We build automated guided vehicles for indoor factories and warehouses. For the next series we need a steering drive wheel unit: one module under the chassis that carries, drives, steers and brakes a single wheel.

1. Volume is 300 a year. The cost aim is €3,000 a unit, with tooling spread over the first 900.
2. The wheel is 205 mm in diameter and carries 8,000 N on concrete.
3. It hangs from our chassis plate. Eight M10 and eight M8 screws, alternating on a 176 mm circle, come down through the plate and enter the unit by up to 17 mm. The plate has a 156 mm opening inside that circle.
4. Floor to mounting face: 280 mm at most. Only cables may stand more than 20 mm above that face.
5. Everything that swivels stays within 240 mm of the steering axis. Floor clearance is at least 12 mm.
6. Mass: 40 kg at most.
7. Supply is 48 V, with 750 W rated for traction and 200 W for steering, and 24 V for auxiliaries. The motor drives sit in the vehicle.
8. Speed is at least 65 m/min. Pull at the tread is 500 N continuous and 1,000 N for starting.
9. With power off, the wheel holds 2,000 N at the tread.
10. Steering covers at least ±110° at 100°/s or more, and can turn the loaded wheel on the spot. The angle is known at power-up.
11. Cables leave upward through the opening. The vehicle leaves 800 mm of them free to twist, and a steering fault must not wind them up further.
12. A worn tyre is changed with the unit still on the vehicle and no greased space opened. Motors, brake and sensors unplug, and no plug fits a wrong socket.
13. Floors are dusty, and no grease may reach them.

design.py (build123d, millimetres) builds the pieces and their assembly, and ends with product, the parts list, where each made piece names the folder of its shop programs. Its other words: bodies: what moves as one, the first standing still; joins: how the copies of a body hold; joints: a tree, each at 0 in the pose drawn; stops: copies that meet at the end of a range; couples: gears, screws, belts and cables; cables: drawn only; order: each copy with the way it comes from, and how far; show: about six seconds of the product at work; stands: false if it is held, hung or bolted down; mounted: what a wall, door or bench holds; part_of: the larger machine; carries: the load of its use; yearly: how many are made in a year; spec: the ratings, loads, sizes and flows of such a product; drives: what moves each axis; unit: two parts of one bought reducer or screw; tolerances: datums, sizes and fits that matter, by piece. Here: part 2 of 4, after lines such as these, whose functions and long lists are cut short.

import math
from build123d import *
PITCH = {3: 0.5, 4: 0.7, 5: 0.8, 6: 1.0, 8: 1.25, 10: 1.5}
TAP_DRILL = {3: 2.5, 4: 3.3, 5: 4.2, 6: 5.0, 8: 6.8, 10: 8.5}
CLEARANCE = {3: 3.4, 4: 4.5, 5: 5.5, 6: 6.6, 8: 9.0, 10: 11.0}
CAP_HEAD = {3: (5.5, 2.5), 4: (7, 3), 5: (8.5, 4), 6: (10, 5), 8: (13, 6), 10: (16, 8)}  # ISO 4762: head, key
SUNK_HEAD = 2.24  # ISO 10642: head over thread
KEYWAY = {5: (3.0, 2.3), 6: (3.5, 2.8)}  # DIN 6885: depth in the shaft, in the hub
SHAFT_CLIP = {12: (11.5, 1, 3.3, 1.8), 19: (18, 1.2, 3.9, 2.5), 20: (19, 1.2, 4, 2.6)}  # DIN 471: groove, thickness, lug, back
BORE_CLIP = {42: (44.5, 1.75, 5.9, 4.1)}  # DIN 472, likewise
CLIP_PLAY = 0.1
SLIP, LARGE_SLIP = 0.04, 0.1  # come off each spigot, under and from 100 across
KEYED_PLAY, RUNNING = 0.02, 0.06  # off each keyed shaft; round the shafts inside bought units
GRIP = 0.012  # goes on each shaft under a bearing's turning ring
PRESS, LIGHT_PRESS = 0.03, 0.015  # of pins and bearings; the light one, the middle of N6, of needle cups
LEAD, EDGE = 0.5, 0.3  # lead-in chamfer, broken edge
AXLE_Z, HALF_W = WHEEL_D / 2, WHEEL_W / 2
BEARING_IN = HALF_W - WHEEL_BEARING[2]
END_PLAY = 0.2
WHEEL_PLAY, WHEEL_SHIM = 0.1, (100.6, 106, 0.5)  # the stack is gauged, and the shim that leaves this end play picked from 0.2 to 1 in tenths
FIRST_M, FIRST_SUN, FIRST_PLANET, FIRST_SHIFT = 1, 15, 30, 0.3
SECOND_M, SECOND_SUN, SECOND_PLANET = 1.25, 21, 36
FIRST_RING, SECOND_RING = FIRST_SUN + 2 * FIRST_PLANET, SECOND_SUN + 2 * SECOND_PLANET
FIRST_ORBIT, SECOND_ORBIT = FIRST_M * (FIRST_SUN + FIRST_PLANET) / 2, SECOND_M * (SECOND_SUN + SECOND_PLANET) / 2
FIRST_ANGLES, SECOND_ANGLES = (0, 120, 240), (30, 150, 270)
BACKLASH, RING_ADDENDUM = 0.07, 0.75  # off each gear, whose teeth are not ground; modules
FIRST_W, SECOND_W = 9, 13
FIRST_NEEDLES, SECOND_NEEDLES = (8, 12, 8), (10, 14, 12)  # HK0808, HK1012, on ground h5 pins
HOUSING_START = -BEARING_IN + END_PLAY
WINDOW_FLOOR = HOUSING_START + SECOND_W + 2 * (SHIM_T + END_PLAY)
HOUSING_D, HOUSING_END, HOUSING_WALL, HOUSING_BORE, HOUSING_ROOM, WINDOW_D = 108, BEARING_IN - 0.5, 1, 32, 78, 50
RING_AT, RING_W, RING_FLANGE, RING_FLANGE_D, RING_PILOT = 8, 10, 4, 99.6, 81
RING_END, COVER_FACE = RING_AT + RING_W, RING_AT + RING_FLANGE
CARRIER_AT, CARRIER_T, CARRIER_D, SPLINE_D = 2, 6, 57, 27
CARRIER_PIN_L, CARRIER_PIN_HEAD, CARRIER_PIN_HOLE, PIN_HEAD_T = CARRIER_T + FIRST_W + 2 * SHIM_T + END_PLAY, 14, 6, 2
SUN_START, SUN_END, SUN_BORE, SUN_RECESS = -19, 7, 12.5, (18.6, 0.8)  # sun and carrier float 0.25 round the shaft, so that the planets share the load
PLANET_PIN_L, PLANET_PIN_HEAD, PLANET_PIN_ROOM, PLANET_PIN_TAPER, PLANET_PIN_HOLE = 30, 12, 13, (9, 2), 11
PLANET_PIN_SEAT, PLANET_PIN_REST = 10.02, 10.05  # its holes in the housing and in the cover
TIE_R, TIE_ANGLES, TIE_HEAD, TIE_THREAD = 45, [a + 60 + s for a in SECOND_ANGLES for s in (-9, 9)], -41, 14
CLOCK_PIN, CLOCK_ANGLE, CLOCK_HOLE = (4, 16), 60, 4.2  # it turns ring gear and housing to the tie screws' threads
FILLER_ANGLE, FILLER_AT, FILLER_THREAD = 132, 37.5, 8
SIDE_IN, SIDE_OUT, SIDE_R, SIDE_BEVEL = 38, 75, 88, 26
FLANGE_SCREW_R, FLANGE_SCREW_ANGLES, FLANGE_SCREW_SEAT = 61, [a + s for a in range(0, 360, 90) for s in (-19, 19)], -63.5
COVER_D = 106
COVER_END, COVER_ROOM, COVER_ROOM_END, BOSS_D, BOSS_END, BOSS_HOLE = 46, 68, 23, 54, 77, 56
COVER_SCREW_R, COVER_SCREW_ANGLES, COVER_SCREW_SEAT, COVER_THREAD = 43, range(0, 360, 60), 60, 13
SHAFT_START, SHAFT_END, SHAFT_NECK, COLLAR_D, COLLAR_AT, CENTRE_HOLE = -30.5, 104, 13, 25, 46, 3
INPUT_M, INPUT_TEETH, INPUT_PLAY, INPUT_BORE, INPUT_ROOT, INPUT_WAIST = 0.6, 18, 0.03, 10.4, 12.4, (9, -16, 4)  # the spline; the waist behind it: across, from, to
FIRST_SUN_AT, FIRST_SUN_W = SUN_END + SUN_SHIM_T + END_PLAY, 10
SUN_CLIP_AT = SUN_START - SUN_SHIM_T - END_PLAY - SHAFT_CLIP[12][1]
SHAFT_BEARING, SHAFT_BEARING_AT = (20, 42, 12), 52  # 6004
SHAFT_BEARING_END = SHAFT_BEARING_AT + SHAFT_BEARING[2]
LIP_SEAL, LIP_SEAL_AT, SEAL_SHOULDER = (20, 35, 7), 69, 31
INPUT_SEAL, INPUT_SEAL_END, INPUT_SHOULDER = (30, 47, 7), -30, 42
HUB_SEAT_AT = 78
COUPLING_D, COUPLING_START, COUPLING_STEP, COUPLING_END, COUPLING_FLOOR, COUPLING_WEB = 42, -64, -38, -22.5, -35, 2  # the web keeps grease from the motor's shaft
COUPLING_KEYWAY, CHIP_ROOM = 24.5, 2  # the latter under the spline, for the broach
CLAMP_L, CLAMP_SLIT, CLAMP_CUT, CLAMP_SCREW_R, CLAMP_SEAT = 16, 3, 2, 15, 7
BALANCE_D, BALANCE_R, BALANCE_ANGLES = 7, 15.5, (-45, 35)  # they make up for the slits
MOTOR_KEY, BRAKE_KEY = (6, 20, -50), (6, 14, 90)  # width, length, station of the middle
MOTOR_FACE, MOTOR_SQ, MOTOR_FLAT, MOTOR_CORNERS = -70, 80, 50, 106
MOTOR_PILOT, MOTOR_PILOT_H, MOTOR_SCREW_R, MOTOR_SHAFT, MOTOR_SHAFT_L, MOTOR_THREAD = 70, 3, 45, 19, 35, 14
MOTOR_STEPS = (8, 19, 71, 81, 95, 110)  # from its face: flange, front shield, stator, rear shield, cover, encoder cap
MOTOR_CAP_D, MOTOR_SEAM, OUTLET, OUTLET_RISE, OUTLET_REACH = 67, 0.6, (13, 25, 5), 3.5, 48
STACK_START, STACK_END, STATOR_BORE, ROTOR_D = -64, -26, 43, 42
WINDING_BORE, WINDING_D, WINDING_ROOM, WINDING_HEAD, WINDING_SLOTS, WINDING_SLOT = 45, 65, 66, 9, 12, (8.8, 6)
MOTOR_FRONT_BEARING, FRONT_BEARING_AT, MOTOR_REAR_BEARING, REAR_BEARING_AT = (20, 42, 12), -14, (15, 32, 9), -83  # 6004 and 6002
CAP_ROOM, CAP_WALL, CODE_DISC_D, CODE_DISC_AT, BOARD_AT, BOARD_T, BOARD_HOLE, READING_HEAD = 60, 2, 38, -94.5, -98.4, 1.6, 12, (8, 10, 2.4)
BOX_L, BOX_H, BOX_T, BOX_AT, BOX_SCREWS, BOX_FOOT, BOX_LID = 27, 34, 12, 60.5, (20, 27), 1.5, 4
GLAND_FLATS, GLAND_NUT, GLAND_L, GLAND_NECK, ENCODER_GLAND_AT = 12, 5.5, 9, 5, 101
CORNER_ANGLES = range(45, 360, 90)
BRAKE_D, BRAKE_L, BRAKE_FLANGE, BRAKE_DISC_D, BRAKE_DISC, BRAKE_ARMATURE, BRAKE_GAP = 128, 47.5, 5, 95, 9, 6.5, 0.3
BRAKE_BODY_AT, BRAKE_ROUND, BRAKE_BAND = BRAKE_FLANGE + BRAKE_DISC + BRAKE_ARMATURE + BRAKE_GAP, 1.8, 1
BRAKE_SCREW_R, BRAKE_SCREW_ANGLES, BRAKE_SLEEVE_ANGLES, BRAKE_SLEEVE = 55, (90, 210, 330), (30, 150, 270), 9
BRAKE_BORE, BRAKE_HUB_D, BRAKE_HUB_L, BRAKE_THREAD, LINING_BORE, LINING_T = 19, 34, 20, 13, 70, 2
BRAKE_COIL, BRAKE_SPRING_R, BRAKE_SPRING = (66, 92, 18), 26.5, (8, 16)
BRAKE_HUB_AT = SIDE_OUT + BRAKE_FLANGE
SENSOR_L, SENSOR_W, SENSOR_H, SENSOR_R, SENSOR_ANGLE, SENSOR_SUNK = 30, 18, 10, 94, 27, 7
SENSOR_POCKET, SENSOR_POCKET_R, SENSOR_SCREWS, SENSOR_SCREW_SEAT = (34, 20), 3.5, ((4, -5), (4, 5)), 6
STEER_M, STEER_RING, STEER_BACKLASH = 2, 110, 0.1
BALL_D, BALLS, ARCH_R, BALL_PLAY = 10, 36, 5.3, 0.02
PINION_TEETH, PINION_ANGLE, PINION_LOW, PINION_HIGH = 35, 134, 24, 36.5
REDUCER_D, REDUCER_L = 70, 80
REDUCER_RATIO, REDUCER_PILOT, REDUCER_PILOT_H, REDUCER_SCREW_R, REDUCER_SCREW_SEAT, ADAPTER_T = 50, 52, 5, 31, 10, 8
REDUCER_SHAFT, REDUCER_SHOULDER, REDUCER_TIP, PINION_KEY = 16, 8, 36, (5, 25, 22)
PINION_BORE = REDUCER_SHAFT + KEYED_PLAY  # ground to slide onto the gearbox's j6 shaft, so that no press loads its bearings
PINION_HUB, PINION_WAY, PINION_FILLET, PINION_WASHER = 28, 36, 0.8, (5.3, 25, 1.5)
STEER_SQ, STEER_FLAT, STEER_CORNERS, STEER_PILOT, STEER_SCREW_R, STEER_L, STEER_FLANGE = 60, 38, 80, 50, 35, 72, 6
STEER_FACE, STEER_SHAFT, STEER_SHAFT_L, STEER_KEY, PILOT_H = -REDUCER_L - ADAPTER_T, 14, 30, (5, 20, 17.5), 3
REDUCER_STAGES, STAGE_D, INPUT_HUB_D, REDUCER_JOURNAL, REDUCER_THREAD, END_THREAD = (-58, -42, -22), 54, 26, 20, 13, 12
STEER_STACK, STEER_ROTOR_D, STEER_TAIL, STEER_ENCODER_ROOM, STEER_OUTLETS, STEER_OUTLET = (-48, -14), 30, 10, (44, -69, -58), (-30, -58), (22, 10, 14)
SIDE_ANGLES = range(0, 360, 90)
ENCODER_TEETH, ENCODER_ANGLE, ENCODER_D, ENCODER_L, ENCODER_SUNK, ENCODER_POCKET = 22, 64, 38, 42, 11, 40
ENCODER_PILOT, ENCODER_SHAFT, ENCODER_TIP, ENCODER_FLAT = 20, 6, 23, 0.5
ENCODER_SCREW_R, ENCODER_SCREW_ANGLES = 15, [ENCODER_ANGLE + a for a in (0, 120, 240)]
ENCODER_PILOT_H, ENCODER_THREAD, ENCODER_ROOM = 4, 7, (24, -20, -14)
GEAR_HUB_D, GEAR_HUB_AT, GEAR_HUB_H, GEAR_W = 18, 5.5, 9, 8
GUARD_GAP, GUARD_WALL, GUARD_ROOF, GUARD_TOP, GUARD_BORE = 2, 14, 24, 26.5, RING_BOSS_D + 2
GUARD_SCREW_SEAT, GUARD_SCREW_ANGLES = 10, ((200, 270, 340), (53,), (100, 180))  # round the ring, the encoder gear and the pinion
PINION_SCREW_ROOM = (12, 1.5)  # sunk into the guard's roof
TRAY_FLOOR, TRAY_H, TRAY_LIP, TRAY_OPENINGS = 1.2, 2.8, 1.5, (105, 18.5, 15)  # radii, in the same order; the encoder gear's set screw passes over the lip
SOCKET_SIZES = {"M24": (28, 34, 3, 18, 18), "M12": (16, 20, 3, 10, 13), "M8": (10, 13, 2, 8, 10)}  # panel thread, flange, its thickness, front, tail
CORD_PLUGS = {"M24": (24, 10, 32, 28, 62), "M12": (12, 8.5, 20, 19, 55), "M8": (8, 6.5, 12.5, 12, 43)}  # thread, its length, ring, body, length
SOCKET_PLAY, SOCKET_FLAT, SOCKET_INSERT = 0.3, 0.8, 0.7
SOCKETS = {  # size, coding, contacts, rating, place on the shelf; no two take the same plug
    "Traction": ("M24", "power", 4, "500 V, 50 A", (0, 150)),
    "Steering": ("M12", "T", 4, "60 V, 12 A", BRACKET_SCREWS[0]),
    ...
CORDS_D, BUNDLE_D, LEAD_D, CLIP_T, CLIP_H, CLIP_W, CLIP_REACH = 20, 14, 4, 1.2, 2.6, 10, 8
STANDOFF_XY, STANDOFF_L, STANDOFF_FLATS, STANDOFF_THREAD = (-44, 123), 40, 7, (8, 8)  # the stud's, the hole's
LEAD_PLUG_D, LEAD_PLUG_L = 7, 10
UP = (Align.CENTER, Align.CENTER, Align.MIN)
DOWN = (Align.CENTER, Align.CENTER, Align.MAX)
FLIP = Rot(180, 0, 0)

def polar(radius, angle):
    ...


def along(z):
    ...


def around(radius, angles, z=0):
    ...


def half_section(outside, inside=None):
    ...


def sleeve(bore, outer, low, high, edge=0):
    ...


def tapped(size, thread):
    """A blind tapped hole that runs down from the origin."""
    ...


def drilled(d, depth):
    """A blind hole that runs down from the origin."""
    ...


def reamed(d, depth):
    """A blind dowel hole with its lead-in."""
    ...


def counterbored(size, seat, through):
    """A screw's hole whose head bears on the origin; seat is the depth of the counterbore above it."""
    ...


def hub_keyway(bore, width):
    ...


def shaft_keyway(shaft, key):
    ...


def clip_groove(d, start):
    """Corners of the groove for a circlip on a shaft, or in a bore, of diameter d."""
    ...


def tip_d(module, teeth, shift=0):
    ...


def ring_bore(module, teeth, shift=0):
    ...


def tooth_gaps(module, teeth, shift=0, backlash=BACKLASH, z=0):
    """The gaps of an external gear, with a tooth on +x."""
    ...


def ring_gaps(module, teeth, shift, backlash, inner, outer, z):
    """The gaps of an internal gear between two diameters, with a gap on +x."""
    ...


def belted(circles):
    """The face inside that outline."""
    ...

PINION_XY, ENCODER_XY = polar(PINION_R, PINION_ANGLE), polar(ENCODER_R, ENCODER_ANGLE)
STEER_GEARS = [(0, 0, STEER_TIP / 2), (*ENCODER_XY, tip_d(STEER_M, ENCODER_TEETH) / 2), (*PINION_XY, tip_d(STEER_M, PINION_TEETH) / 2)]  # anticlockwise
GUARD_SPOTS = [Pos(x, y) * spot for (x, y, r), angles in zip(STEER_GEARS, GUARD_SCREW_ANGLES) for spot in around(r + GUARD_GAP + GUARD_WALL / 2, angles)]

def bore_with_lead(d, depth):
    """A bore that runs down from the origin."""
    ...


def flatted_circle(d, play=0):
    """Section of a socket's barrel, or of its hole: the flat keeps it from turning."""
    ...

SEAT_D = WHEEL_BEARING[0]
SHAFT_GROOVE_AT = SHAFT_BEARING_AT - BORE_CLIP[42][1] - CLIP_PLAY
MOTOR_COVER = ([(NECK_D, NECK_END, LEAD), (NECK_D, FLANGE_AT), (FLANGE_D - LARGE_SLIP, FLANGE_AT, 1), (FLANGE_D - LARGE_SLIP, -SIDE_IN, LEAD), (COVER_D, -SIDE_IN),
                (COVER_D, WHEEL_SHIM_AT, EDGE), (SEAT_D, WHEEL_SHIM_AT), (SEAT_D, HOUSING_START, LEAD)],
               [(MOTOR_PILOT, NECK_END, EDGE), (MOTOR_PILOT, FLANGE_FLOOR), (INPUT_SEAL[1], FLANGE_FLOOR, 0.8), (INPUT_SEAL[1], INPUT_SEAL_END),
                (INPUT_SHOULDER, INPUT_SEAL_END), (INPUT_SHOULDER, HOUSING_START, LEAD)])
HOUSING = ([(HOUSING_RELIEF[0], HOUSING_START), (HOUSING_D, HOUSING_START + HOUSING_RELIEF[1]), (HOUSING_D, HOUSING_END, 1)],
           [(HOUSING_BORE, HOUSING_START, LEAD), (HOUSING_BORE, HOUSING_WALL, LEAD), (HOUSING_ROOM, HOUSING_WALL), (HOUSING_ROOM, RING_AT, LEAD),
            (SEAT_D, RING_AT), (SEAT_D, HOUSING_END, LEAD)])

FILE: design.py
BRAKE_COVER = ([(SEAT_D - KEYED_PLAY, COVER_FACE, LEAD), (SEAT_D - KEYED_PLAY, HOUSING_END), (SEAT_D, BEARING_IN), (SEAT_D, HALF_W + WHEEL_PLAY), (COVER_D - LARGE_SLIP, HALF_W + WHEEL_PLAY, EDGE),
                (COVER_D - LARGE_SLIP, COVER_END, 1), (BOSS_D - SLIP, COVER_END), (BOSS_D - SLIP, BOSS_END, LEAD)],
               [(RING_PILOT, COVER_FACE, LEAD), (RING_PILOT, RING_END + 1), (COVER_ROOM, RING_END + 1), (COVER_ROOM, COVER_ROOM_END), (SHAFT_BEARING[1] + 4, COVER_ROOM_END, LEAD), (SHAFT_BEARING[1] + 4, COLLAR_AT),
                (SHAFT_BEARING[1], COLLAR_AT, LEAD), *clip_groove(42, SHAFT_GROOVE_AT), (SHAFT_BEARING[1], SHAFT_BEARING_END), (LIP_SEAL[1] + 1, SHAFT_BEARING_END),
                (LIP_SEAL[1] + 1, SHAFT_BEARING_END + 2), (SEAL_SHOULDER, SHAFT_BEARING_END + 2), (SEAL_SHOULDER, LIP_SEAL_AT), (LIP_SEAL[1], LIP_SEAL_AT), (LIP_SEAL[1], BOSS_END, 0.8)])
CLOCK_XY, CLOCK_SEAT = polar(TIE_R, CLOCK_ANGLE), CLOCK_PIN[1] / 2
FILLER = Rot(0, 0, FILLER_ANGLE) * Pos((COVER_D - LARGE_SLIP) / 2, 0, FILLER_AT) * Rot(0, 90, 0)
FIXED_BORE, FIXED_ROOT = ring_bore(FIRST_M, FIRST_RING, -FIRST_SHIFT), FIRST_M * (FIRST_RING + 2.5 - 2 * FIRST_SHIFT)
FIXED_RING = ([(RING_FLANGE_D, 0, LEAD), (RING_FLANGE_D, RING_FLANGE, LEAD), (RING_PILOT - SLIP, RING_FLANGE), (RING_PILOT - SLIP, RING_W, LEAD)], [(FIXED_BORE, 0, EDGE), (FIXED_BORE, RING_W, EDGE)])
FIRST_SUN_D, INPUT_D = tip_d(FIRST_M, FIRST_SUN, FIRST_SHIFT), round(tip_d(INPUT_M, INPUT_TEETH))
HUB_GROOVES = (BRAKE_HUB_AT - SHAFT_CLIP[19][1] - CLIP_PLAY, BRAKE_HUB_AT + BRAKE_HUB_L)
WAIST_D, WAIST_START, WAIST_END = INPUT_WAIST
CENTRAL_SHAFT = [(INPUT_D, SHAFT_START, 1), *clip_groove(INPUT_D, SUN_CLIP_AT), (INPUT_D, WAIST_START), (WAIST_D, WAIST_START), (WAIST_D, WAIST_END), (INPUT_D, WAIST_END, 1),
                 (INPUT_D, FIRST_SUN_AT), (FIRST_SUN_D, FIRST_SUN_AT, EDGE), (FIRST_SUN_D, FIRST_SUN_AT + FIRST_SUN_W, EDGE),
                 (SHAFT_NECK, FIRST_SUN_AT + FIRST_SUN_W), (SHAFT_NECK, COLLAR_AT), (COLLAR_D, COLLAR_AT, LEAD), (COLLAR_D, SHAFT_BEARING_AT, EDGE), (SHAFT_BEARING[0] + GRIP, SHAFT_BEARING_AT),
                 (SHAFT_BEARING[0] + GRIP, SHAFT_BEARING_END), *clip_groove(20, SHAFT_BEARING_END)[1:], (SHAFT_BEARING[0], HUB_SEAT_AT - 2), (BRAKE_BORE, HUB_SEAT_AT - 0.5), *clip_groove(19, HUB_GROOVES[0]),
                 *clip_groove(19, HUB_GROOVES[1]), (BRAKE_BORE, SHAFT_END, LEAD)]
SPLINE_FLOOR, KEYWAY_TOP = COUPLING_FLOOR + COUPLING_WEB, MOTOR_SHAFT / 2 + KEYWAY[MOTOR_KEY[0]][1]
SPLINE_START = SPLINE_FLOOR + CHIP_ROOM
COUPLING = ([(COUPLING_D, COUPLING_START, LEAD), (COUPLING_D, COUPLING_STEP, LEAD), (INPUT_SEAL[0], COUPLING_STEP), (INPUT_SEAL[0], COUPLING_END - 3), (INPUT_SEAL[0] - 2.5, COUPLING_END)],
            [(MOTOR_SHAFT, COUPLING_START, LEAD), (MOTOR_SHAFT, COUPLING_FLOOR), (0, COUPLING_FLOOR),
             (0, SPLINE_FLOOR), (INPUT_BORE, SPLINE_FLOOR), (INPUT_BORE, COUPLING_END, 1)])
CLAMP_SCREW = Pos(-CLAMP_SCREW_R, CLAMP_SEAT, COUPLING_START + CLAMP_L / 2) * Rot(-90, 0, 0)
SUN_RIM = SUN_END + SUN_RECESS[1]
SUN = ([(tip_d(SECOND_M, SECOND_SUN), SUN_START, EDGE), (tip_d(SECOND_M, SECOND_SUN), CARRIER_AT), (SPLINE_D + PRESS, CARRIER_AT), (SPLINE_D + PRESS, SUN_RIM, LEAD)],
       [(SUN_BORE, SUN_START, EDGE), (SUN_BORE, SUN_END, EDGE), (SUN_RECESS[0], SUN_END), (SUN_RECESS[0], SUN_RIM)])  # the recess holds a shim until the shaft is through
SPLINE_BORE = 25
CARRIER = ([(CARRIER_D, 0, LEAD), (CARRIER_D, CARRIER_T, LEAD)], [(SPLINE_BORE, 0, EDGE), (SPLINE_BORE, CARRIER_T, EDGE)])
CARRIER_PIN = [(CARRIER_PIN_HOLE + PRESS, 0, LEAD), (CARRIER_PIN_HOLE + PRESS, CARRIER_T), (FIRST_NEEDLES[0], CARRIER_T, EDGE), (FIRST_NEEDLES[0], CARRIER_PIN_L),
               (CARRIER_PIN_HEAD, CARRIER_PIN_L), (CARRIER_PIN_HEAD, CARRIER_PIN_L + PIN_HEAD_T, EDGE)]  # pressed in up to its shoulder
PLANET_PIN_LAND = WINDOW_FLOOR - HOUSING_WALL
PLANET_PIN = [(PLANET_PIN_TAPER[0], -PLANET_PIN_L), (SECOND_NEEDLES[0], PLANET_PIN_TAPER[1] - PLANET_PIN_L), (SECOND_NEEDLES[0], PLANET_PIN_LAND), (PLANET_PIN_SEAT + PRESS, PLANET_PIN_LAND + EDGE),
              (PLANET_PIN_SEAT + PRESS, 0), (PLANET_PIN_HEAD, 0), (PLANET_PIN_HEAD, PIN_HEAD_T, EDGE)]  # pressed in up to its head


def planet_blank(tip, width, needles):
    return [(tip, 0, EDGE), (tip, width, EDGE)], [(needles[1] - LIGHT_PRESS, 0, EDGE), (needles[1] - LIGHT_PRESS, width, EDGE)]


FIRST_BLANK = planet_blank(tip_d(FIRST_M, FIRST_PLANET, -FIRST_SHIFT), FIRST_W, FIRST_NEEDLES)
SECOND_BLANK = planet_blank(tip_d(SECOND_M, SECOND_PLANET), SECOND_W, SECOND_NEEDLES)


def make_motor_side_cover():
    with BuildPart() as cover:
        revolve(half_section(*MOTOR_COVER), Axis.Z)
        with Locations(*around(FLANGE_SCREW_R, FLANGE_SCREW_ANGLES)):
            Hole(8 / 2)
        with Locations(*[spot * FLIP for spot in around(TIE_R, TIE_ANGLES, TIE_HEAD)]):
            add(counterbored(6, SIDE_IN, SIDE_IN), mode=Mode.SUBTRACT)
        with Locations(*around(SECOND_ORBIT, SECOND_ANGLES, HOUSING_START)):
            add(reamed(PLANET_PIN_REST, PLANET_PIN_HOLE), mode=Mode.SUBTRACT)
    return cover.part


def make_reducer_housing():
    with BuildPart() as housing:
        revolve(half_section(*HOUSING), Axis.Z)
        with BuildSketch(Plane.XY.offset(HOUSING_START)):  # the second planets reach out through these windows
            with PolarLocations(SECOND_ORBIT + WINDOW_D / 2, len(SECOND_ANGLES), SECOND_ANGLES[0]):
                SlotCenterToCenter(WINDOW_D, WINDOW_D)
        extrude(amount=WINDOW_FLOOR - HOUSING_START, mode=Mode.SUBTRACT)
        with Locations(*around(SECOND_ORBIT, SECOND_ANGLES, HOUSING_WALL)):
            Cylinder(PLANET_PIN_ROOM / 2, RING_AT - HOUSING_WALL, align=UP, mode=Mode.SUBTRACT)
            add(bore_with_lead(PLANET_PIN_SEAT, PLANET_PIN_L), mode=Mode.SUBTRACT)
        with Locations((*CLOCK_XY, RING_AT)):
            add(drilled(CLOCK_HOLE, CLOCK_SEAT), mode=Mode.SUBTRACT)
        with Locations(*around(TIE_R, TIE_ANGLES)):
            Hole(CLEARANCE[6] / 2)
    return housing.part


def make_brake_side_cover():
    with BuildPart() as cover:
        revolve(half_section(*BRAKE_COVER), Axis.Z)
        with Locations(*[spot * FLIP for spot in around(TIE_R, TIE_ANGLES, COVER_FACE)]):  # the threads start behind the thin pilots
            add(tapped(6, RING_END - COVER_FACE + TIE_THREAD), mode=Mode.SUBTRACT)
            add(drilled(CLEARANCE[6], RING_END - COVER_FACE), mode=Mode.SUBTRACT)
        with Locations(Pos(*CLOCK_XY, COVER_FACE) * FLIP):
            add(reamed(CLOCK_PIN[0] - PRESS, CLOCK_SEAT), mode=Mode.SUBTRACT)
        with Locations(FILLER):  # the reducer is greased through here
            Cylinder(5 / 2, FILLER_THREAD, align=DOWN, mode=Mode.SUBTRACT)
            Cylinder(TAP_DRILL[5] / 2, COVER_D / 2, align=DOWN, mode=Mode.SUBTRACT)
        with Locations(*around(COVER_SCREW_R, COVER_SCREW_ANGLES, COVER_END)):
            add(tapped(8, COVER_THREAD), mode=Mode.SUBTRACT)
    return cover.part


def make_fixed_ring_gear():
    with BuildPart() as ring:
        revolve(half_section(*FIXED_RING), Axis.Z)
        with Locations(*around(TIE_R, TIE_ANGLES)):
            Hole(CLEARANCE[6] / 2)
        with Locations(CLOCK_XY):
            Hole(CLOCK_HOLE / 2)
        extrude(ring_gaps(FIRST_M, FIRST_RING, -FIRST_SHIFT, BACKLASH, FIXED_BORE, FIXED_ROOT, 0), RING_W, mode=Mode.SUBTRACT)
    return ring.part


def make_wheel_bearing_shim():
    with BuildPart() as shim:
        with BuildSketch():
            Circle(WHEEL_SHIM[1] / 2)
            Circle(WHEEL_SHIM[0] / 2, mode=Mode.SUBTRACT)
        extrude(amount=WHEEL_SHIM[2])
    return shim.part


def make_central_shaft():
    mouth = 2 * CENTRE_HOLE * math.tan(math.radians(30))
    with BuildPart() as shaft:
        revolve(half_section(CENTRAL_SHAFT, [(mouth, SHAFT_START), (0, SHAFT_START + CENTRE_HOLE), (0, SHAFT_END - CENTRE_HOLE), (mouth, SHAFT_END)]), Axis.Z)
        extrude(tooth_gaps(FIRST_M, FIRST_SUN, FIRST_SHIFT, z=FIRST_SUN_AT), FIRST_SUN_W, mode=Mode.SUBTRACT)
        extrude(tooth_gaps(INPUT_M, INPUT_TEETH, backlash=INPUT_PLAY, z=SHAFT_START), WAIST_START - SHAFT_START, mode=Mode.SUBTRACT)
        add(shaft_keyway(BRAKE_BORE, BRAKE_KEY), mode=Mode.SUBTRACT)
    return shaft.part


def make_coupling():
    with BuildPart() as coupling:
        revolve(half_section(*COUPLING), Axis.Z)
        with BuildSketch(Plane.XY.offset(COUPLING_START)):  # the keyway's round back is the jaws' hinge
            SlotCenterPoint((KEYWAY_TOP / 2, 0), (KEYWAY_TOP, 0), MOTOR_KEY[0])
        extrude(amount=COUPLING_KEYWAY, mode=Mode.SUBTRACT)
        extrude(ring_gaps(INPUT_M, INPUT_TEETH, 0, INPUT_PLAY, INPUT_BORE, INPUT_ROOT, SPLINE_START), COUPLING_END - SPLINE_START, mode=Mode.SUBTRACT)
        with Locations((0, 0, COUPLING_START)):  # one slit along, and one half-way across that frees the jaws
            Box(COUPLING_D, CLAMP_SLIT, CLAMP_L, align=(Align.MAX, Align.CENTER, Align.MIN), mode=Mode.SUBTRACT)
        with Locations((0, 0, COUPLING_START + CLAMP_L)):
            Box(COUPLING_D, 2 * COUPLING_D, CLAMP_CUT, align=(Align.MAX, Align.CENTER, Align.MIN), mode=Mode.SUBTRACT)
        with Locations(CLAMP_SCREW):
            add(counterbored(5, COUPLING_D, CLAMP_SEAT), mode=Mode.SUBTRACT)
            Cylinder(5 / 2, COUPLING_D, align=DOWN, mode=Mode.SUBTRACT)
        with Locations(*around(BALANCE_R, BALANCE_ANGLES, COUPLING_START)):
            Cylinder(BALANCE_D / 2, CLAMP_L + CLAMP_CUT, align=UP, mode=Mode.SUBTRACT)
    return coupling.part


def make_second_sun():
    with BuildPart() as sun:
        revolve(half_section(*SUN), Axis.Z)
        extrude(tooth_gaps(SECOND_M, SECOND_SUN, z=SUN_START), SUN_RIM - SUN_START, mode=Mode.SUBTRACT)
    return sun.part


def make_carrier():
    with BuildPart() as carrier:
        revolve(half_section(*CARRIER), Axis.Z)
        extrude(ring_gaps(SECOND_M, SECOND_SUN, 0, -BACKLASH, SPLINE_BORE, SPLINE_D, 0), CARRIER_T, mode=Mode.SUBTRACT)  # pressed on the sun's stub teeth, with no play at their flanks
        with Locations(*around(FIRST_ORBIT, FIRST_ANGLES)):
            Hole(CARRIER_PIN_HOLE / 2)
    return carrier.part


def make_carrier_pin():
    with BuildPart() as pin:
        revolve(half_section(CARRIER_PIN), Axis.Z)
    return pin.part


def make_planet_pin():
    with BuildPart() as pin:
        revolve(half_section(PLANET_PIN), Axis.Z)
    return pin.part


def make_first_planet():
    with BuildPart() as planet:
        revolve(half_section(*FIRST_BLANK), Axis.Z)
        extrude(tooth_gaps(FIRST_M, FIRST_PLANET, -FIRST_SHIFT), FIRST_W, mode=Mode.SUBTRACT)
    return planet.part


def make_second_planet():
    with BuildPart() as planet:
        revolve(half_section(*SECOND_BLANK), Axis.Z)
        extrude(tooth_gaps(SECOND_M, SECOND_PLANET), SECOND_W, mode=Mode.SUBTRACT)
    return planet.part


# ================================================================ steering gears
PINION_TIP, ENCODER_GEAR_TIP = tip_d(STEER_M, PINION_TEETH), tip_d(STEER_M, ENCODER_TEETH)
PINION = ([(PINION_HUB, REDUCER_SHOULDER, LEAD), (PINION_HUB, PINION_LOW), (PINION_TIP, PINION_LOW, LEAD), (PINION_TIP, PINION_HIGH, LEAD)],
          [(PINION_BORE, REDUCER_SHOULDER, LEAD), (PINION_BORE, PINION_HIGH, LEAD)])
ENCODER_GEAR = ([(GEAR_HUB_D, 0, LEAD), (GEAR_HUB_D, GEAR_HUB_H), (ENCODER_GEAR_TIP, GEAR_HUB_H, LEAD), (ENCODER_GEAR_TIP, GEAR_HUB_H + GEAR_W, LEAD)],
                [(ENCODER_SHAFT, 0, LEAD), (ENCODER_SHAFT, GEAR_HUB_H + GEAR_W, LEAD)])


def make_steering_pinion():
    with BuildPart() as pinion:
        revolve(half_section(*PINION), Axis.Z)
        fillet([edge for edge in pinion.edges().filter_by(GeomType.CIRCLE) if (round(2 * edge.radius), round(edge.arc_center.Z)) == (PINION_HUB, PINION_LOW)], PINION_FILLET)
        extrude(tooth_gaps(STEER_M, PINION_TEETH, backlash=STEER_BACKLASH), PINION_HIGH, mode=Mode.SUBTRACT)
        extrude(hub_keyway(REDUCER_SHAFT, PINION_KEY[0]), PINION_HIGH, mode=Mode.SUBTRACT)
    return pinion.part


def make_encoder_gear():
    with BuildPart() as gear:
        revolve(half_section(*ENCODER_GEAR), Axis.Z)
        extrude(tooth_gaps(STEER_M, ENCODER_TEETH, backlash=STEER_BACKLASH), GEAR_HUB_H + GEAR_W, mode=Mode.SUBTRACT)
        with BuildSketch(Plane.YZ):
            with Locations((0, GEAR_HUB_H / 2)):
                Circle(4 / 2)
        extrude(amount=GEAR_HUB_D, mode=Mode.SUBTRACT)
    return gear.part


def gear_outline(gap):
    """The three steering gears' tip circles, widened by a gap."""
    return [(x, y, r + gap) for x, y, r in STEER_GEARS]


def make_gear_tray():  # it bridges the openings in the top plate under the teeth, and is clamped by the guard
    with BuildPart() as tray:
        extrude(belted(gear_outline(GUARD_GAP + GUARD_WALL)), TRAY_H)
        with BuildSketch(Plane.XY.offset(TRAY_FLOOR)):
            add(belted(gear_outline(GUARD_GAP)))
            for (x, y, _), radius in zip(STEER_GEARS, TRAY_OPENINGS):
                with Locations((x, y)):
                    Circle(radius + TRAY_LIP, mode=Mode.SUBTRACT)
        extrude(amount=TRAY_H - TRAY_FLOOR, mode=Mode.SUBTRACT)
        for (x, y, _), radius in zip(STEER_GEARS, TRAY_OPENINGS):
            with Locations((x, y)):
                Hole(radius)
        with Locations(*GUARD_SPOTS):
            Hole(CLEARANCE[5] / 2)
    return tray.part


def make_gear_guard():
    with BuildPart() as guard:
        extrude(along(TRAY_H) * belted(gear_outline(GUARD_GAP + GUARD_WALL)), GUARD_TOP - TRAY_H)
        extrude(along(TRAY_H) * belted(gear_outline(GUARD_GAP)), GUARD_ROOF - TRAY_H, mode=Mode.SUBTRACT)
        Hole(GUARD_BORE / 2)
        with Locations((*PINION_XY, GUARD_ROOF)):
            Cylinder(PINION_SCREW_ROOM[0] / 2, PINION_SCREW_ROOM[1], align=UP, mode=Mode.SUBTRACT)
        with Locations(*[spot * along(GUARD_SCREW_SEAT) for spot in GUARD_SPOTS]):
            add(counterbored(5, GUARD_TOP, GUARD_TOP), mode=Mode.SUBTRACT)
    return guard.part


# ================================================================ bought: traction motor; its face is z = 0, its shaft points to +z, its terminal box to -x
def servo_section(square, flat, z):
    """Section of a servo motor's body: a square whose corners are hollowed for the screws, down to the round of its stator."""
    with BuildSketch(Plane.XY.offset(z)) as section:
        Rectangle(square, square)
        with GridLocations(square + flat, square + flat, 2, 2):
            Rectangle(square, square, mode=Mode.SUBTRACT)
        Circle(square / 2 - 0.2)
        fillet(section.vertices(), square / 32)
    return section.sketch


def servo_flange(square, corners, screw_r, size, z=0):
    with BuildSketch(Plane.XY.offset(z)) as flange:
        Rectangle(square, square)
        Circle(corners / 2, mode=Mode.INTERSECT)
        with Locations(*around(screw_r, CORNER_ANGLES)):
            Circle(CLEARANCE[size] / 2, mode=Mode.SUBTRACT)
    return flange.sketch


def cable_gland():
    """A gland's nut, standing on z = 0."""
    with BuildPart() as gland:
        with BuildSketch():
            RegularPolygon(GLAND_FLATS / 2, 6, major_radius=False, rotation=30)
        extrude(amount=GLAND_NUT)
        Cylinder(GLAND_FLATS / 2 - 0.2, GLAND_L, align=UP)
        fillet(gland.edges().group_by(Axis.Z)[-1], 2)
    return gland.part


def make_traction_motor_flange():
    flange, shield = MOTOR_STEPS[:2]
    bore, seat, width = MOTOR_FRONT_BEARING
    with BuildPart() as front:
        extrude(servo_flange(MOTOR_SQ, MOTOR_CORNERS, MOTOR_SCREW_R, 5), -flange)
        extrude(servo_section(MOTOR_SQ, MOTOR_FLAT, 0), -shield)
        revolve(sleeve(0, MOTOR_PILOT - SLIP, -1, MOTOR_PILOT_H, LEAD), Axis.Z)
        revolve(half_section([(WINDING_ROOM, -shield), (WINDING_ROOM, FRONT_BEARING_AT), (seat, FRONT_BEARING_AT), (seat, FRONT_BEARING_AT + width),
                              (bore + END_PLAY, FRONT_BEARING_AT + width), (bore + END_PLAY, MOTOR_PILOT_H)]), Axis.Z, mode=Mode.SUBTRACT)
    return front.part


def winding_slots(play):
    with BuildSketch(Plane.XY.offset(STACK_START)) as slots:
        with PolarLocations((WINDING_BORE + WINDING_D) / 4, WINDING_SLOTS):
            Rectangle(WINDING_SLOT[0] + play, WINDING_SLOT[1] + play)
    return slots.sketch


def make_traction_motor_stator():
    front, rear = MOTOR_STEPS[1:3]
    with BuildPart() as stator:
        extrude(servo_section(MOTOR_SQ - MOTOR_SEAM, MOTOR_FLAT - MOTOR_SEAM, -front), front - rear)
        revolve(half_section([(WINDING_ROOM, -rear), (WINDING_ROOM, STACK_START), (STATOR_BORE, STACK_START), (STATOR_BORE, STACK_END), (WINDING_ROOM, STACK_END),
                              (WINDING_ROOM, -front)]), Axis.Z, mode=Mode.SUBTRACT)
        extrude(winding_slots(0.2), STACK_END - STACK_START, mode=Mode.SUBTRACT)
    return stator.part


def make_traction_motor_winding():
    with BuildPart() as winding:
        for start in (STACK_START - WINDING_HEAD, STACK_END):
            revolve(sleeve(WINDING_BORE, WINDING_D, start, start + WINDING_HEAD, LEAD), Axis.Z)
        extrude(winding_slots(0), STACK_END - STACK_START)
    return winding.part


def make_traction_motor_shield():
    front, rear = MOTOR_STEPS[2:4]
    seat, floor = MOTOR_REAR_BEARING[1], REAR_BEARING_AT + MOTOR_REAR_BEARING[2]
    with BuildPart() as shield:
        extrude(servo_section(MOTOR_SQ, MOTOR_FLAT, -front), front - rear)
        revolve(half_section([(seat, -rear), (seat, floor), (WINDING_ROOM, floor), (WINDING_ROOM, -front)]), Axis.Z, mode=Mode.SUBTRACT)
    return shield.part


def make_traction_motor_cover():
    shield, cover, cap = MOTOR_STEPS[3:]
    with BuildPart() as back:
        extrude(servo_section(MOTOR_SQ - MOTOR_SEAM, MOTOR_FLAT - MOTOR_SEAM, -shield), shield - cover)
        revolve(sleeve(0, MOTOR_CAP_D, -cap, -shield - CAP_WALL, 1.5), Axis.Z)
        with BuildSketch(Plane.YZ):  # the encoder lead's outlet
            with Locations((OUTLET_RISE, -cover - CAP_WALL)):
                RectangleRounded(*OUTLET)
        extrude(amount=-OUTLET_REACH)
        fillet(back.edges().group_by(Axis.X)[0], OUTLET[2] / 2)
        with Locations(Pos(-MOTOR_SQ / 2, 0, -ENCODER_GLAND_AT) * Rot(90, 0, 0)):
            add(cable_gland())
        revolve(sleeve(0, CAP_ROOM, CAP_WALL - cap, -shield), Axis.Z, mode=Mode.SUBTRACT)
    return back.part


BOX_SCREW_SPOTS = [Pos(-MOTOR_SQ / 2 - BOX_T, y * BOX_SCREWS[1] / 2, z * BOX_SCREWS[0] / 2 - BOX_AT) * Rot(0, -90, 0) for y in (-1, 1) for z in (-1, 1)]


def make_traction_motor_terminal_box():
    with BuildPart() as box:
        with BuildSketch(Plane.YZ.offset(-MOTOR_SQ / 2)):
            with Locations((0, -BOX_AT)):
                RectangleRounded(BOX_H, BOX_L, 3.5)
        extrude(amount=-BOX_T)
        fillet(box.edges().group_by(Axis.X)[0], 0.8)
        with BuildSketch(Plane.YZ.offset(-MOTOR_SQ / 2)):  # its foot
            with Locations((0, -BOX_AT)):
                RectangleRounded(BOX_H + 2 * BOX_FOOT, BOX_L + BOX_FOOT, 4)
        extrude(amount=-BOX_FOOT)
        with BuildSketch(Plane.YZ.offset(BOX_LID - BOX_T - MOTOR_SQ / 2)):  # the seam under its lid
            with Locations((0, -BOX_AT)):
                Rectangle(2 * BOX_H, 2 * BOX_L)
                RectangleRounded(BOX_H - 2 * MOTOR_SEAM, BOX_L - 2 * MOTOR_SEAM, 3, mode=Mode.SUBTRACT)
        extrude(amount=MOTOR_SEAM, mode=Mode.SUBTRACT)
        with BuildSketch(Plane.XY.offset(BOX_L / 2 - BOX_AT - 1)):  # the leads' outlet
            with Locations((-MOTOR_SQ / 2 - BOX_T / 2, 0)):
                RectangleRounded(BOX_T - 1, 20, 4)
        extrude(amount=GLAND_NECK + 1)
        with Locations((-MOTOR_SQ / 2 - BOX_T / 2 - 0.5, 0, BOX_L / 2 - BOX_AT + GLAND_NECK)):
            add(cable_gland())
        with Locations((-MOTOR_SQ / 2, 0, -BOX_AT)):
            Box(2 * BOX_T - 4, 20, BOX_L - 4, mode=Mode.SUBTRACT)
        with Locations(*BOX_SCREW_SPOTS):
            Cylinder(1.25, BOX_T - 2, align=DOWN, mode=Mode.SUBTRACT)
    return box.part


def make_traction_motor_box_screw():
    with BuildPart() as screw:
        Cylinder(2.4, 1.8, align=UP)
        fillet(screw.edges().group_by(Axis.Z)[-1], 1)
        Cylinder(1.25, BOX_T - 3, align=DOWN)
        with Locations((0, 0, 1.8)):
            Box(2.8, 0.6, 2, mode=Mode.SUBTRACT)
            Box(0.6, 2.8, 2, mode=Mode.SUBTRACT)
    return screw.part


def make_traction_motor_bearing(size):
    bore, outer, width = size
    with BuildPart() as bearing:
        revolve(sleeve(bore + RUNNING, outer, 0, width, LEAD), Axis.Z)
    return bearing.part


def make_traction_motor_encoder_board():
    with BuildPart() as board:
        revolve(sleeve(BOARD_HOLE, CAP_ROOM, BOARD_AT - BOARD_T, BOARD_AT), Axis.Z)
        with Locations((CODE_DISC_D / 2 - READING_HEAD[0] / 2, 0, BOARD_AT)):
            Box(*READING_HEAD, align=UP)
    return board.part


def make_traction_motor_rotor():
    front, rear = MOTOR_FRONT_BEARING[0], MOTOR_REAR_BEARING[0]
    front_seat, rear_seat = FRONT_BEARING_AT - END_PLAY, REAR_BEARING_AT + MOTOR_REAR_BEARING[2] + END_PLAY
    with BuildPart() as rotor:
        revolve(half_section([(CODE_DISC_D, CODE_DISC_AT - 1), (CODE_DISC_D, CODE_DISC_AT), (rear, CODE_DISC_AT), (rear, rear_seat), (front, rear_seat), (front, STACK_START),
                              (ROTOR_D, STACK_START), (ROTOR_D, STACK_END), (front + 4, STACK_END), (front + 4, front_seat), (front, front_seat), (front, MOTOR_PILOT_H),
                              (MOTOR_SHAFT - KEYED_PLAY, MOTOR_PILOT_H), (MOTOR_SHAFT - KEYED_PLAY, MOTOR_SHAFT_L, LEAD)]), Axis.Z)
        add(shaft_keyway(MOTOR_SHAFT, (*MOTOR_KEY[:2], MOTOR_KEY[2] - MOTOR_FACE)), mode=Mode.SUBTRACT)
    return rotor.part


# ================================================================ bought: brake; its mounting face is z = 0
def rim_notches(angles, width, inner, z):
    with BuildSketch(Plane.XY.offset(z)) as notches:
        with Locations(*[Rot(0, 0, angle) * Pos(inner + BRAKE_D / 4, 0) for angle in angles]):
            SlotOverall(BRAKE_D / 2, width)
    return notches.sketch


def make_brake_flange():
    with BuildPart() as flange:
        revolve(half_section([(BRAKE_D - 2, 0, 0.6), (BRAKE_D - 2, BRAKE_FLANGE)], [(BOSS_D, 0, 0.6), (BOSS_D, BRAKE_FLANGE, 0.6)]), Axis.Z)
        fillet(flange.edges().group_by(Axis.Z)[-1].sort_by(SortBy.RADIUS)[-1], BRAKE_ROUND)
        extrude(rim_notches((180,), 13, 56, 0), BRAKE_FLANGE, mode=Mode.SUBTRACT)
        with Locations(*around(BRAKE_SCREW_R, BRAKE_SCREW_ANGLES)):
            Hole(CLEARANCE[5] / 2)
        with Locations(*around(BRAKE_SCREW_R, BRAKE_SLEEVE_ANGLES, BRAKE_FLANGE)):
            Cylinder(BRAKE_SLEEVE / 2, BRAKE_BODY_AT - BRAKE_FLANGE, align=UP)
    return flange.part


def make_brake_armature():
    low = BRAKE_FLANGE + BRAKE_DISC
    with BuildPart() as armature:
        revolve(sleeve(BRAKE_HUB_D + 4, BRAKE_D, low, low + BRAKE_ARMATURE), Axis.Z)
        fillet(armature.edges().filter_by(GeomType.CIRCLE).group_by(SortBy.RADIUS)[-1], BRAKE_ROUND)
        extrude(rim_notches(BRAKE_SLEEVE_ANGLES, BRAKE_SLEEVE + 0.6, BRAKE_SCREW_R - 4.8, low), BRAKE_ARMATURE, mode=Mode.SUBTRACT)
        extrude(rim_notches(BRAKE_SCREW_ANGLES, 10, BRAKE_SCREW_R - 5, low), BRAKE_ARMATURE, mode=Mode.SUBTRACT)
    return armature.part


def make_brake_body():
    with BuildPart() as body:
        revolve(sleeve(BRAKE_HUB_D + 4, BRAKE_D, BRAKE_BODY_AT, BRAKE_L, 0.6), Axis.Z)
        revolve(sleeve(*BRAKE_COIL[:2], BRAKE_BODY_AT, BRAKE_BODY_AT + BRAKE_COIL[2]), Axis.Z, mode=Mode.SUBTRACT)
        with Locations(*around(BRAKE_SPRING_R, COVER_SCREW_ANGLES, BRAKE_BODY_AT)):
            Cylinder(BRAKE_SPRING[0] / 2 + 0.2, BRAKE_SPRING[1] - BRAKE_GAP, align=UP, mode=Mode.SUBTRACT)
        with Locations(*around(BRAKE_SCREW_R, BRAKE_SCREW_ANGLES)):  # ways for the mounting screws
            Hole(5)
        with Locations(*around(BRAKE_SCREW_R, BRAKE_SLEEVE_ANGLES, BRAKE_L)):  # sunk heads of its own three screws
            Cylinder(5, 1, align=DOWN, mode=Mode.SUBTRACT)
        with BuildSketch(Plane.XY.offset(BRAKE_L)):
            with Locations(*around(BRAKE_SCREW_R, BRAKE_SLEEVE_ANGLES)):
                RegularPolygon(2, 6, major_radius=False)
        extrude(amount=-4, mode=Mode.SUBTRACT)
    return body.part

def make_brake_coil():
    with BuildPart() as coil:
        revolve(sleeve(*BRAKE_COIL[:2], BRAKE_BODY_AT + 1, BRAKE_BODY_AT + BRAKE_COIL[2]), Axis.Z)
    return coil.part


def make_brake_spring():
    with BuildPart() as spring:
        revolve(sleeve(BRAKE_SPRING[0] - 2.4, BRAKE_SPRING[0], 0, BRAKE_SPRING[1]), Axis.Z)
    return spring.part


def make_brake_disc():  # the disc and the splined hub that it slides on, as one
    lining = BRAKE_DISC_D - 2 * BRAKE_BAND
    with BuildPart() as disc:
        revolve(half_section([(lining, 0), (lining, LINING_T), (BRAKE_DISC_D, LINING_T, EDGE), (BRAKE_DISC_D, BRAKE_DISC - LINING_T, EDGE), (lining, BRAKE_DISC - LINING_T),
                              (lining, BRAKE_DISC), (LINING_BORE, BRAKE_DISC), (LINING_BORE, BRAKE_DISC - LINING_T),
                              (BRAKE_HUB_D, BRAKE_DISC - LINING_T), (BRAKE_HUB_D, BRAKE_HUB_L, LEAD)],
                             [(BRAKE_BORE + KEYED_PLAY, 0, EDGE), (BRAKE_BORE + KEYED_PLAY, BRAKE_HUB_L, EDGE)]), Axis.Z)
        extrude(hub_keyway(BRAKE_BORE, BRAKE_KEY[0]), BRAKE_HUB_L, mode=Mode.SUBTRACT)
    return disc.part


# ================================================================ bought: steering drive and sensors
def make_steering_reducer_case():
    low, high = REDUCER_STAGES[0], REDUCER_STAGES[-1]
    with BuildPart() as case:
        revolve(half_section([(REDUCER_D, -REDUCER_L, 1.5), (REDUCER_D, 0, LEAD), (REDUCER_PILOT - SLIP, 0), (REDUCER_PILOT - SLIP, REDUCER_PILOT_H, LEAD)]), Axis.Z)
        with BuildSketch(Plane.XY.offset(STEER_FACE)):
            Rectangle(STEER_SQ, STEER_SQ)
            Circle(STEER_CORNERS / 2, mode=Mode.INTERSECT)
            with Locations(*around(STEER_SCREW_R, CORNER_ANGLES)):
                Circle(4 / 2, mode=Mode.SUBTRACT)
        extrude(amount=ADAPTER_T)
        revolve(half_section([(STEER_PILOT, STEER_FACE), (STEER_PILOT, STEER_FACE + PILOT_H + 1), (INPUT_HUB_D + RUNNING, STEER_FACE + PILOT_H + 1), (INPUT_HUB_D + RUNNING, low),
                              (STAGE_D + 2, low), (STAGE_D + 2, high), (REDUCER_JOURNAL + RUNNING, high), (REDUCER_JOURNAL + RUNNING, REDUCER_PILOT_H)]), Axis.Z, mode=Mode.SUBTRACT)
        with Locations(*around(REDUCER_SCREW_R, SIDE_ANGLES)):
            Cylinder(5 / 2, REDUCER_THREAD, align=DOWN, mode=Mode.SUBTRACT)
    return case.part


def make_steering_reducer_output():
    low, high = REDUCER_STAGES[1], REDUCER_STAGES[2] - END_PLAY / 2
    with BuildPart() as output:
        revolve(half_section([(STAGE_D, low), (STAGE_D, high), (REDUCER_JOURNAL, high), (REDUCER_JOURNAL, REDUCER_SHOULDER), (REDUCER_SHAFT, REDUCER_SHOULDER),
                              (REDUCER_SHAFT, REDUCER_TIP, LEAD)]), Axis.Z)
        add(shaft_keyway(REDUCER_SHAFT, PINION_KEY), mode=Mode.SUBTRACT)
        with Locations((0, 0, REDUCER_TIP)):
            Cylinder(5 / 2, END_THREAD, align=DOWN, mode=Mode.SUBTRACT)
    return output.part


def make_steering_reducer_input():
    mouth, low, high = STEER_FACE + 2 * PILOT_H, REDUCER_STAGES[0] + END_PLAY / 2, REDUCER_STAGES[1] - 0.5
    with BuildPart() as hub:
        revolve(half_section([(INPUT_HUB_D, mouth), (INPUT_HUB_D, low), (STAGE_D, low), (STAGE_D, high)]), Axis.Z)
        revolve(sleeve(0, STEER_SHAFT, STEER_FACE, STEER_FACE + STEER_SHAFT_L + 2), Axis.Z, mode=Mode.SUBTRACT)
        extrude(along(STEER_FACE) * hub_keyway(STEER_SHAFT, STEER_KEY[0]), STEER_SHAFT_L, mode=Mode.SUBTRACT)
    return hub.part


def make_steering_motor_stator():  # 60 mm servo frame: pilot 50, 4 x M4 on PCD 70
    (low, high), (room, floor, roof) = STEER_STACK, STEER_ENCODER_ROOM
    with BuildPart() as stator:
        extrude(servo_flange(STEER_SQ, STEER_CORNERS, STEER_SCREW_R, 4), -STEER_FLANGE)
        extrude(servo_section(STEER_SQ, STEER_FLAT, 0), -STEER_L)
        chamfer(stator.edges().group_by(Axis.Z)[0], 1)
        Cylinder((STEER_PILOT - SLIP) / 2, PILOT_H, align=UP)
        with Locations(*[(0, STEER_SQ / 2, z) for z in STEER_OUTLETS]):  # of the power and encoder leads
            Box(*STEER_OUTLET, align=(Align.CENTER, Align.MIN, Align.CENTER))
        revolve(half_section([(room, floor), (room, roof), (STEER_TAIL + RUNNING, roof), (STEER_TAIL + RUNNING, low), (STEER_ROTOR_D + 1, low), (STEER_ROTOR_D + 1, high),
                              (STEER_SHAFT + RUNNING, high), (STEER_SHAFT + RUNNING, PILOT_H)]), Axis.Z, mode=Mode.SUBTRACT)
    return stator.part


def make_steering_motor_rotor():
    low, high, disc = STEER_STACK[0] + END_PLAY, STEER_STACK[1] - END_PLAY, STEER_ENCODER_ROOM[2] - 4
    with BuildPart() as rotor:
        revolve(half_section([(STEER_ROTOR_D, disc - 1), (STEER_ROTOR_D, disc), (STEER_TAIL, disc), (STEER_TAIL, low), (STEER_ROTOR_D, low), (STEER_ROTOR_D, high),
                              (STEER_SHAFT - KEYED_PLAY, high), (STEER_SHAFT - KEYED_PLAY, STEER_SHAFT_L, LEAD)]), Axis.Z)
        add(shaft_keyway(STEER_SHAFT, STEER_KEY), mode=Mode.SUBTRACT)
    return rotor.part


def make_angle_encoder_case():
    room, floor, roof = ENCODER_ROOM
    with BuildPart() as case:
        revolve(half_section([(ENCODER_D, -ENCODER_L, 1), (ENCODER_D, 0, LEAD), (ENCODER_PILOT - SLIP, 0), (ENCODER_PILOT - SLIP, ENCODER_PILOT_H, LEAD)]), Axis.Z)
        revolve(half_section([(room, floor), (room, roof), (ENCODER_SHAFT + RUNNING, roof), (ENCODER_SHAFT + RUNNING, ENCODER_PILOT_H)]), Axis.Z, mode=Mode.SUBTRACT)
        with Locations(*around(ENCODER_SCREW_R, ENCODER_SCREW_ANGLES)):
            Cylinder(3 / 2, ENCODER_THREAD, align=DOWN, mode=Mode.SUBTRACT)
    return case.part


def make_angle_encoder_shaft():
    room, floor, roof = ENCODER_ROOM
    with BuildPart() as shaft:
        revolve(half_section([(room - 2, floor + END_PLAY), (room - 2, roof - END_PLAY), (ENCODER_SHAFT - KEYED_PLAY, roof - END_PLAY), (ENCODER_SHAFT - KEYED_PLAY, ENCODER_TIP, EDGE)]), Axis.Z)
        with Locations((ENCODER_SHAFT / 2, 0, GEAR_HUB_AT + 1)):
            Box(2 * ENCODER_FLAT, ENCODER_SHAFT, ENCODER_TIP, align=UP, mode=Mode.SUBTRACT)
    return shaft.part


def make_limit_sensor():  # it senses upward, at its -x end
    with BuildPart() as sensor:
        with BuildSketch():
            RectangleRounded(SENSOR_L, SENSOR_W, 2)
        extrude(amount=SENSOR_H)
        chamfer(sensor.edges().group_by(Axis.Z)[-1], 0.5)
        with Locations(*[(x, y, SENSOR_SCREW_SEAT) for x, y in SENSOR_SCREWS]):
            add(counterbored(3, SENSOR_H, SENSOR_H), mode=Mode.SUBTRACT)
    return sensor.part


def make_socket(name):
    """A keyed socket that goes into its panel from behind, lead and all; its flange bears on z = 0 and the plug comes from +z."""
    size, _, pins, *_ = SOCKETS[name]
    (thread, flange, flange_t, front, tail), (mate, reach, *_) = SOCKET_SIZES[size], CORD_PLUGS[size]
    with BuildPart() as socket:
        revolve(half_section([(thread, -tail, 0.5), (thread, -flange_t), (flange, -flange_t, 0.5), (flange, 0)]), Axis.Z)
        extrude(flatted_circle(thread), front)
        revolve(sleeve(SOCKET_INSERT * mate, mate, front - reach - 0.5, front), Axis.Z, mode=Mode.SUBTRACT)
        with Locations((0, 0, front)):
            with PolarLocations(0.22 * mate, pins):
                Cylinder(0.04 * mate, reach, align=DOWN, mode=Mode.SUBTRACT)
            with Locations((0, SOCKET_INSERT * mate / 2)):
                Box(1, 1.2, reach, align=DOWN, mode=Mode.SUBTRACT)
    return socket.part


def make_cord_plug(name):  # its ring bears on z = 0
    mate, reach, ring, body, length = CORD_PLUGS[SOCKETS[name][0]]
    top, gland = length - reach, 0.7 * (length - reach)
    with BuildPart() as plug:
        revolve(half_section([(mate, -reach, 0.4), (mate, 0), (ring, 0, 0.5), (ring, 0.7 * reach, 0.5), (body - 2, 0.7 * reach), (body - 2, 0.7 * reach + 1), (body, 0.7 * reach + 1),
                              (body, gland, 0.5), (body - 2, gland), (body - 2, top, 2)]), Axis.Z)
        Cylinder(SOCKET_INSERT * mate / 2 + 0.15, reach, align=DOWN, mode=Mode.SUBTRACT)
    return plug.part


def make_standoff():
    stud, hole = STANDOFF_THREAD
    with BuildPart() as standoff:
        revolve(sleeve(0, 1.18 * STANDOFF_FLATS, 0, STANDOFF_L, 0.08 * STANDOFF_FLATS), Axis.Z)
        extrude(Rot(0, 0, 30) * key_socket(STANDOFF_FLATS, 0), STANDOFF_L, mode=Mode.INTERSECT)
        neck, relief = 4 - 1.3 * PITCH[4], -1.5 * PITCH[4]
        revolve(half_section([(4, -stud, 0.6 * PITCH[4]), (4, relief), (neck, relief), (neck, 0)]), Axis.Z)
        with Locations((0, 0, STANDOFF_L)):
            Cylinder(4 / 2, hole, align=DOWN, mode=Mode.SUBTRACT)
    return standoff.part


def make_cable_clip(d):
    """A P-clip: the cable runs along y above the origin, and the screw stands at +x."""
    loop, bend, end = (d + CLIP_T) / 2, 1 + CLIP_T / 2, d / 2 + CLIP_REACH + CLIP_W / 2
    middle, upper = loop + CLIP_T / 2, CLIP_H - CLIP_T / 2
    fall = math.degrees(math.asin((middle - upper - bend) / (loop + bend)))
    knee = (loop + bend) * math.cos(math.radians(fall))
    with BuildPart() as clip:
        with BuildLine(Plane.XZ) as path:
            Line((end, CLIP_T / 2), (0, CLIP_T / 2))
            CenterArc((0, middle), loop, -90, -270 - fall)
            CenterArc((knee, upper + bend), bend, 180 - fall, 90 + fall)
            Line((knee, upper), (end, upper))
        with BuildSketch(Plane((end, 0, CLIP_T / 2), x_dir=(0, 1, 0), z_dir=(-1, 0, 0))):
            Rectangle(CLIP_W, CLIP_T)
        sweep(path=path.line)
        with Locations((d / 2 + CLIP_REACH, 0)):
            Cylinder(2.2, 10, mode=Mode.SUBTRACT)
        fillet(clip.edges().filter_by(Axis.Z).group_by(Axis.X)[-1], 0.4 * CLIP_W)
    return clip.part


def make_lead_plug():
    with BuildPart() as plug:
        revolve(half_section([(LEAD_PLUG_D - 2, 0), (LEAD_PLUG_D, 1), (LEAD_PLUG_D, LEAD_PLUG_L, 0.8)]), Axis.Z)
    return plug.part


def make_lead_marker(length, width, d):
    """A flag folded round a lead that runs along z."""
    with BuildPart() as marker:
        with BuildSketch():
            Circle(d / 2 + 0.3)
            Rectangle(length, 0.5, align=(Align.MIN, Align.CENTER))
            Circle(d / 2, mode=Mode.SUBTRACT)
        extrude(amount=width / 2, both=True)
    return marker.part


# ================================================================ bought: standard parts
def key_socket(across, z):
    with BuildSketch(Plane.XY.offset(z)) as socket:
        RegularPolygon(across / 2, 6, major_radius=False)
    return socket.sketch


def make_cap_screw(size, length):
    head, key = CAP_HEAD[size]
    with BuildPart() as screw:
        revolve(half_section([(size, -length, 0.1 * size), (size, 0), (head, 0), (head, size, 0.09 * size)]), Axis.Z)
        extrude(key_socket(key, size), -0.55 * size, mode=Mode.SUBTRACT)
    return screw.part


def make_countersunk_screw(size, length):
    head = SUNK_HEAD * size
    with BuildPart() as screw:
        revolve(half_section([(size, -length, 0.1 * size), (size, (size - head) / 2), (head, 0)]), Axis.Z)
        extrude(key_socket(size / 2 + 0.5, 0), -0.44 * size, mode=Mode.SUBTRACT)
    return screw.part


def make_button_screw():
    with BuildPart() as screw:
        revolve(half_section([(5, -10, 0.6), (5, 0), (9.5, 0), (9.5, 0.4), (8.6, 1.1), (6.6, 2.1), (3.8, 2.75)]), Axis.Z)
        extrude(key_socket(3, 2.75), -1.8, mode=Mode.SUBTRACT)
    return screw.part


def make_set_screw(size):
    with BuildPart() as screw:
        revolve(half_section([(size, -6, 0.5), (size, 0)]), Axis.Z)
        extrude(key_socket(size / 2, 0), -2.3, mode=Mode.SUBTRACT)
    return screw.part


def make_nut(thread, flats, thickness):
    with BuildPart() as nut:
        revolve(half_section([(flats, 0), (1.17 * flats, 0.05 * flats), (1.17 * flats, thickness - 0.05 * flats), (flats, thickness)], [(thread, 0), (thread, thickness)]), Axis.Z)
        extrude(key_socket(flats, 0), thickness, mode=Mode.INTERSECT)
    return nut.part


def make_washer(bore, outer, thickness):
    with BuildPart() as washer:
        revolve(sleeve(bore, outer, 0, thickness), Axis.Z)
    return washer.part


def make_spring_washer(bore, outer, thickness):
    with BuildPart() as washer:
        revolve(sleeve(bore, outer, 0, thickness, 0.12 * thickness), Axis.Z)
        with Locations(Location((outer / 2, 0, thickness / 2), (30, 0, 0))):
            Box(outer / 2, 0.4, outer, mode=Mode.SUBTRACT)
    return washer.part


def make_dowel(d, length):
    with BuildPart() as dowel:
        revolve(sleeve(0, d, 0, length, 0.08 * d), Axis.Z)
    return dowel.part


def make_key(key):
    with BuildPart() as bar:
        with BuildSketch():
            SlotOverall(key[1], key[0])
        extrude(amount=key[0])
        chamfer(bar.edges().group_by(Axis.Z)[0] + bar.edges().group_by(Axis.Z)[-1], 0.25)
    return bar.part


def make_ball():
    with BuildPart() as ball:
        Sphere(BALL_D / 2)
    return ball.part


def make_shaft_circlip(d):
    groove, thickness, lug, back = SHAFT_CLIP[d]
    with BuildPart() as clip:
        with BuildSketch():
            with Locations((0, 0.2 * back)):
                Circle(groove / 2 + 0.8 * back)
            Rectangle(11.6, groove / 2 + lug, align=(Align.CENTER, Align.MAX))
            Circle(groove / 2 + lug, mode=Mode.INTERSECT)
            Circle(groove / 2, mode=Mode.SUBTRACT)
            Rectangle(3.6, groove, align=(Align.CENTER, Align.MAX), mode=Mode.SUBTRACT)
            with Locations(*[(side * 3.8, -math.sqrt((groove / 2 + lug - 2) ** 2 - 3.8**2)) for side in (-1, 1)]):
                Circle(1, mode=Mode.SUBTRACT)
        extrude(amount=thickness)
    return clip.part


def make_bore_circlip(d):
    groove, thickness, lug, back = BORE_CLIP[d]
    with BuildPart() as clip:
        with BuildSketch():
            Circle(groove / 2)
            with Locations((0, -0.2 * back)):
                Circle(groove / 2 - 0.8 * back, mode=Mode.SUBTRACT)
            with Locations(*around(groove / 2 - lug + 2.9, (252, 288))):
                Circle(2.8)
                Circle(1.25, mode=Mode.SUBTRACT)
            Rectangle(7, groove, align=(Align.CENTER, Align.MAX), mode=Mode.SUBTRACT)
        extrude(amount=thickness)
    return clip.part
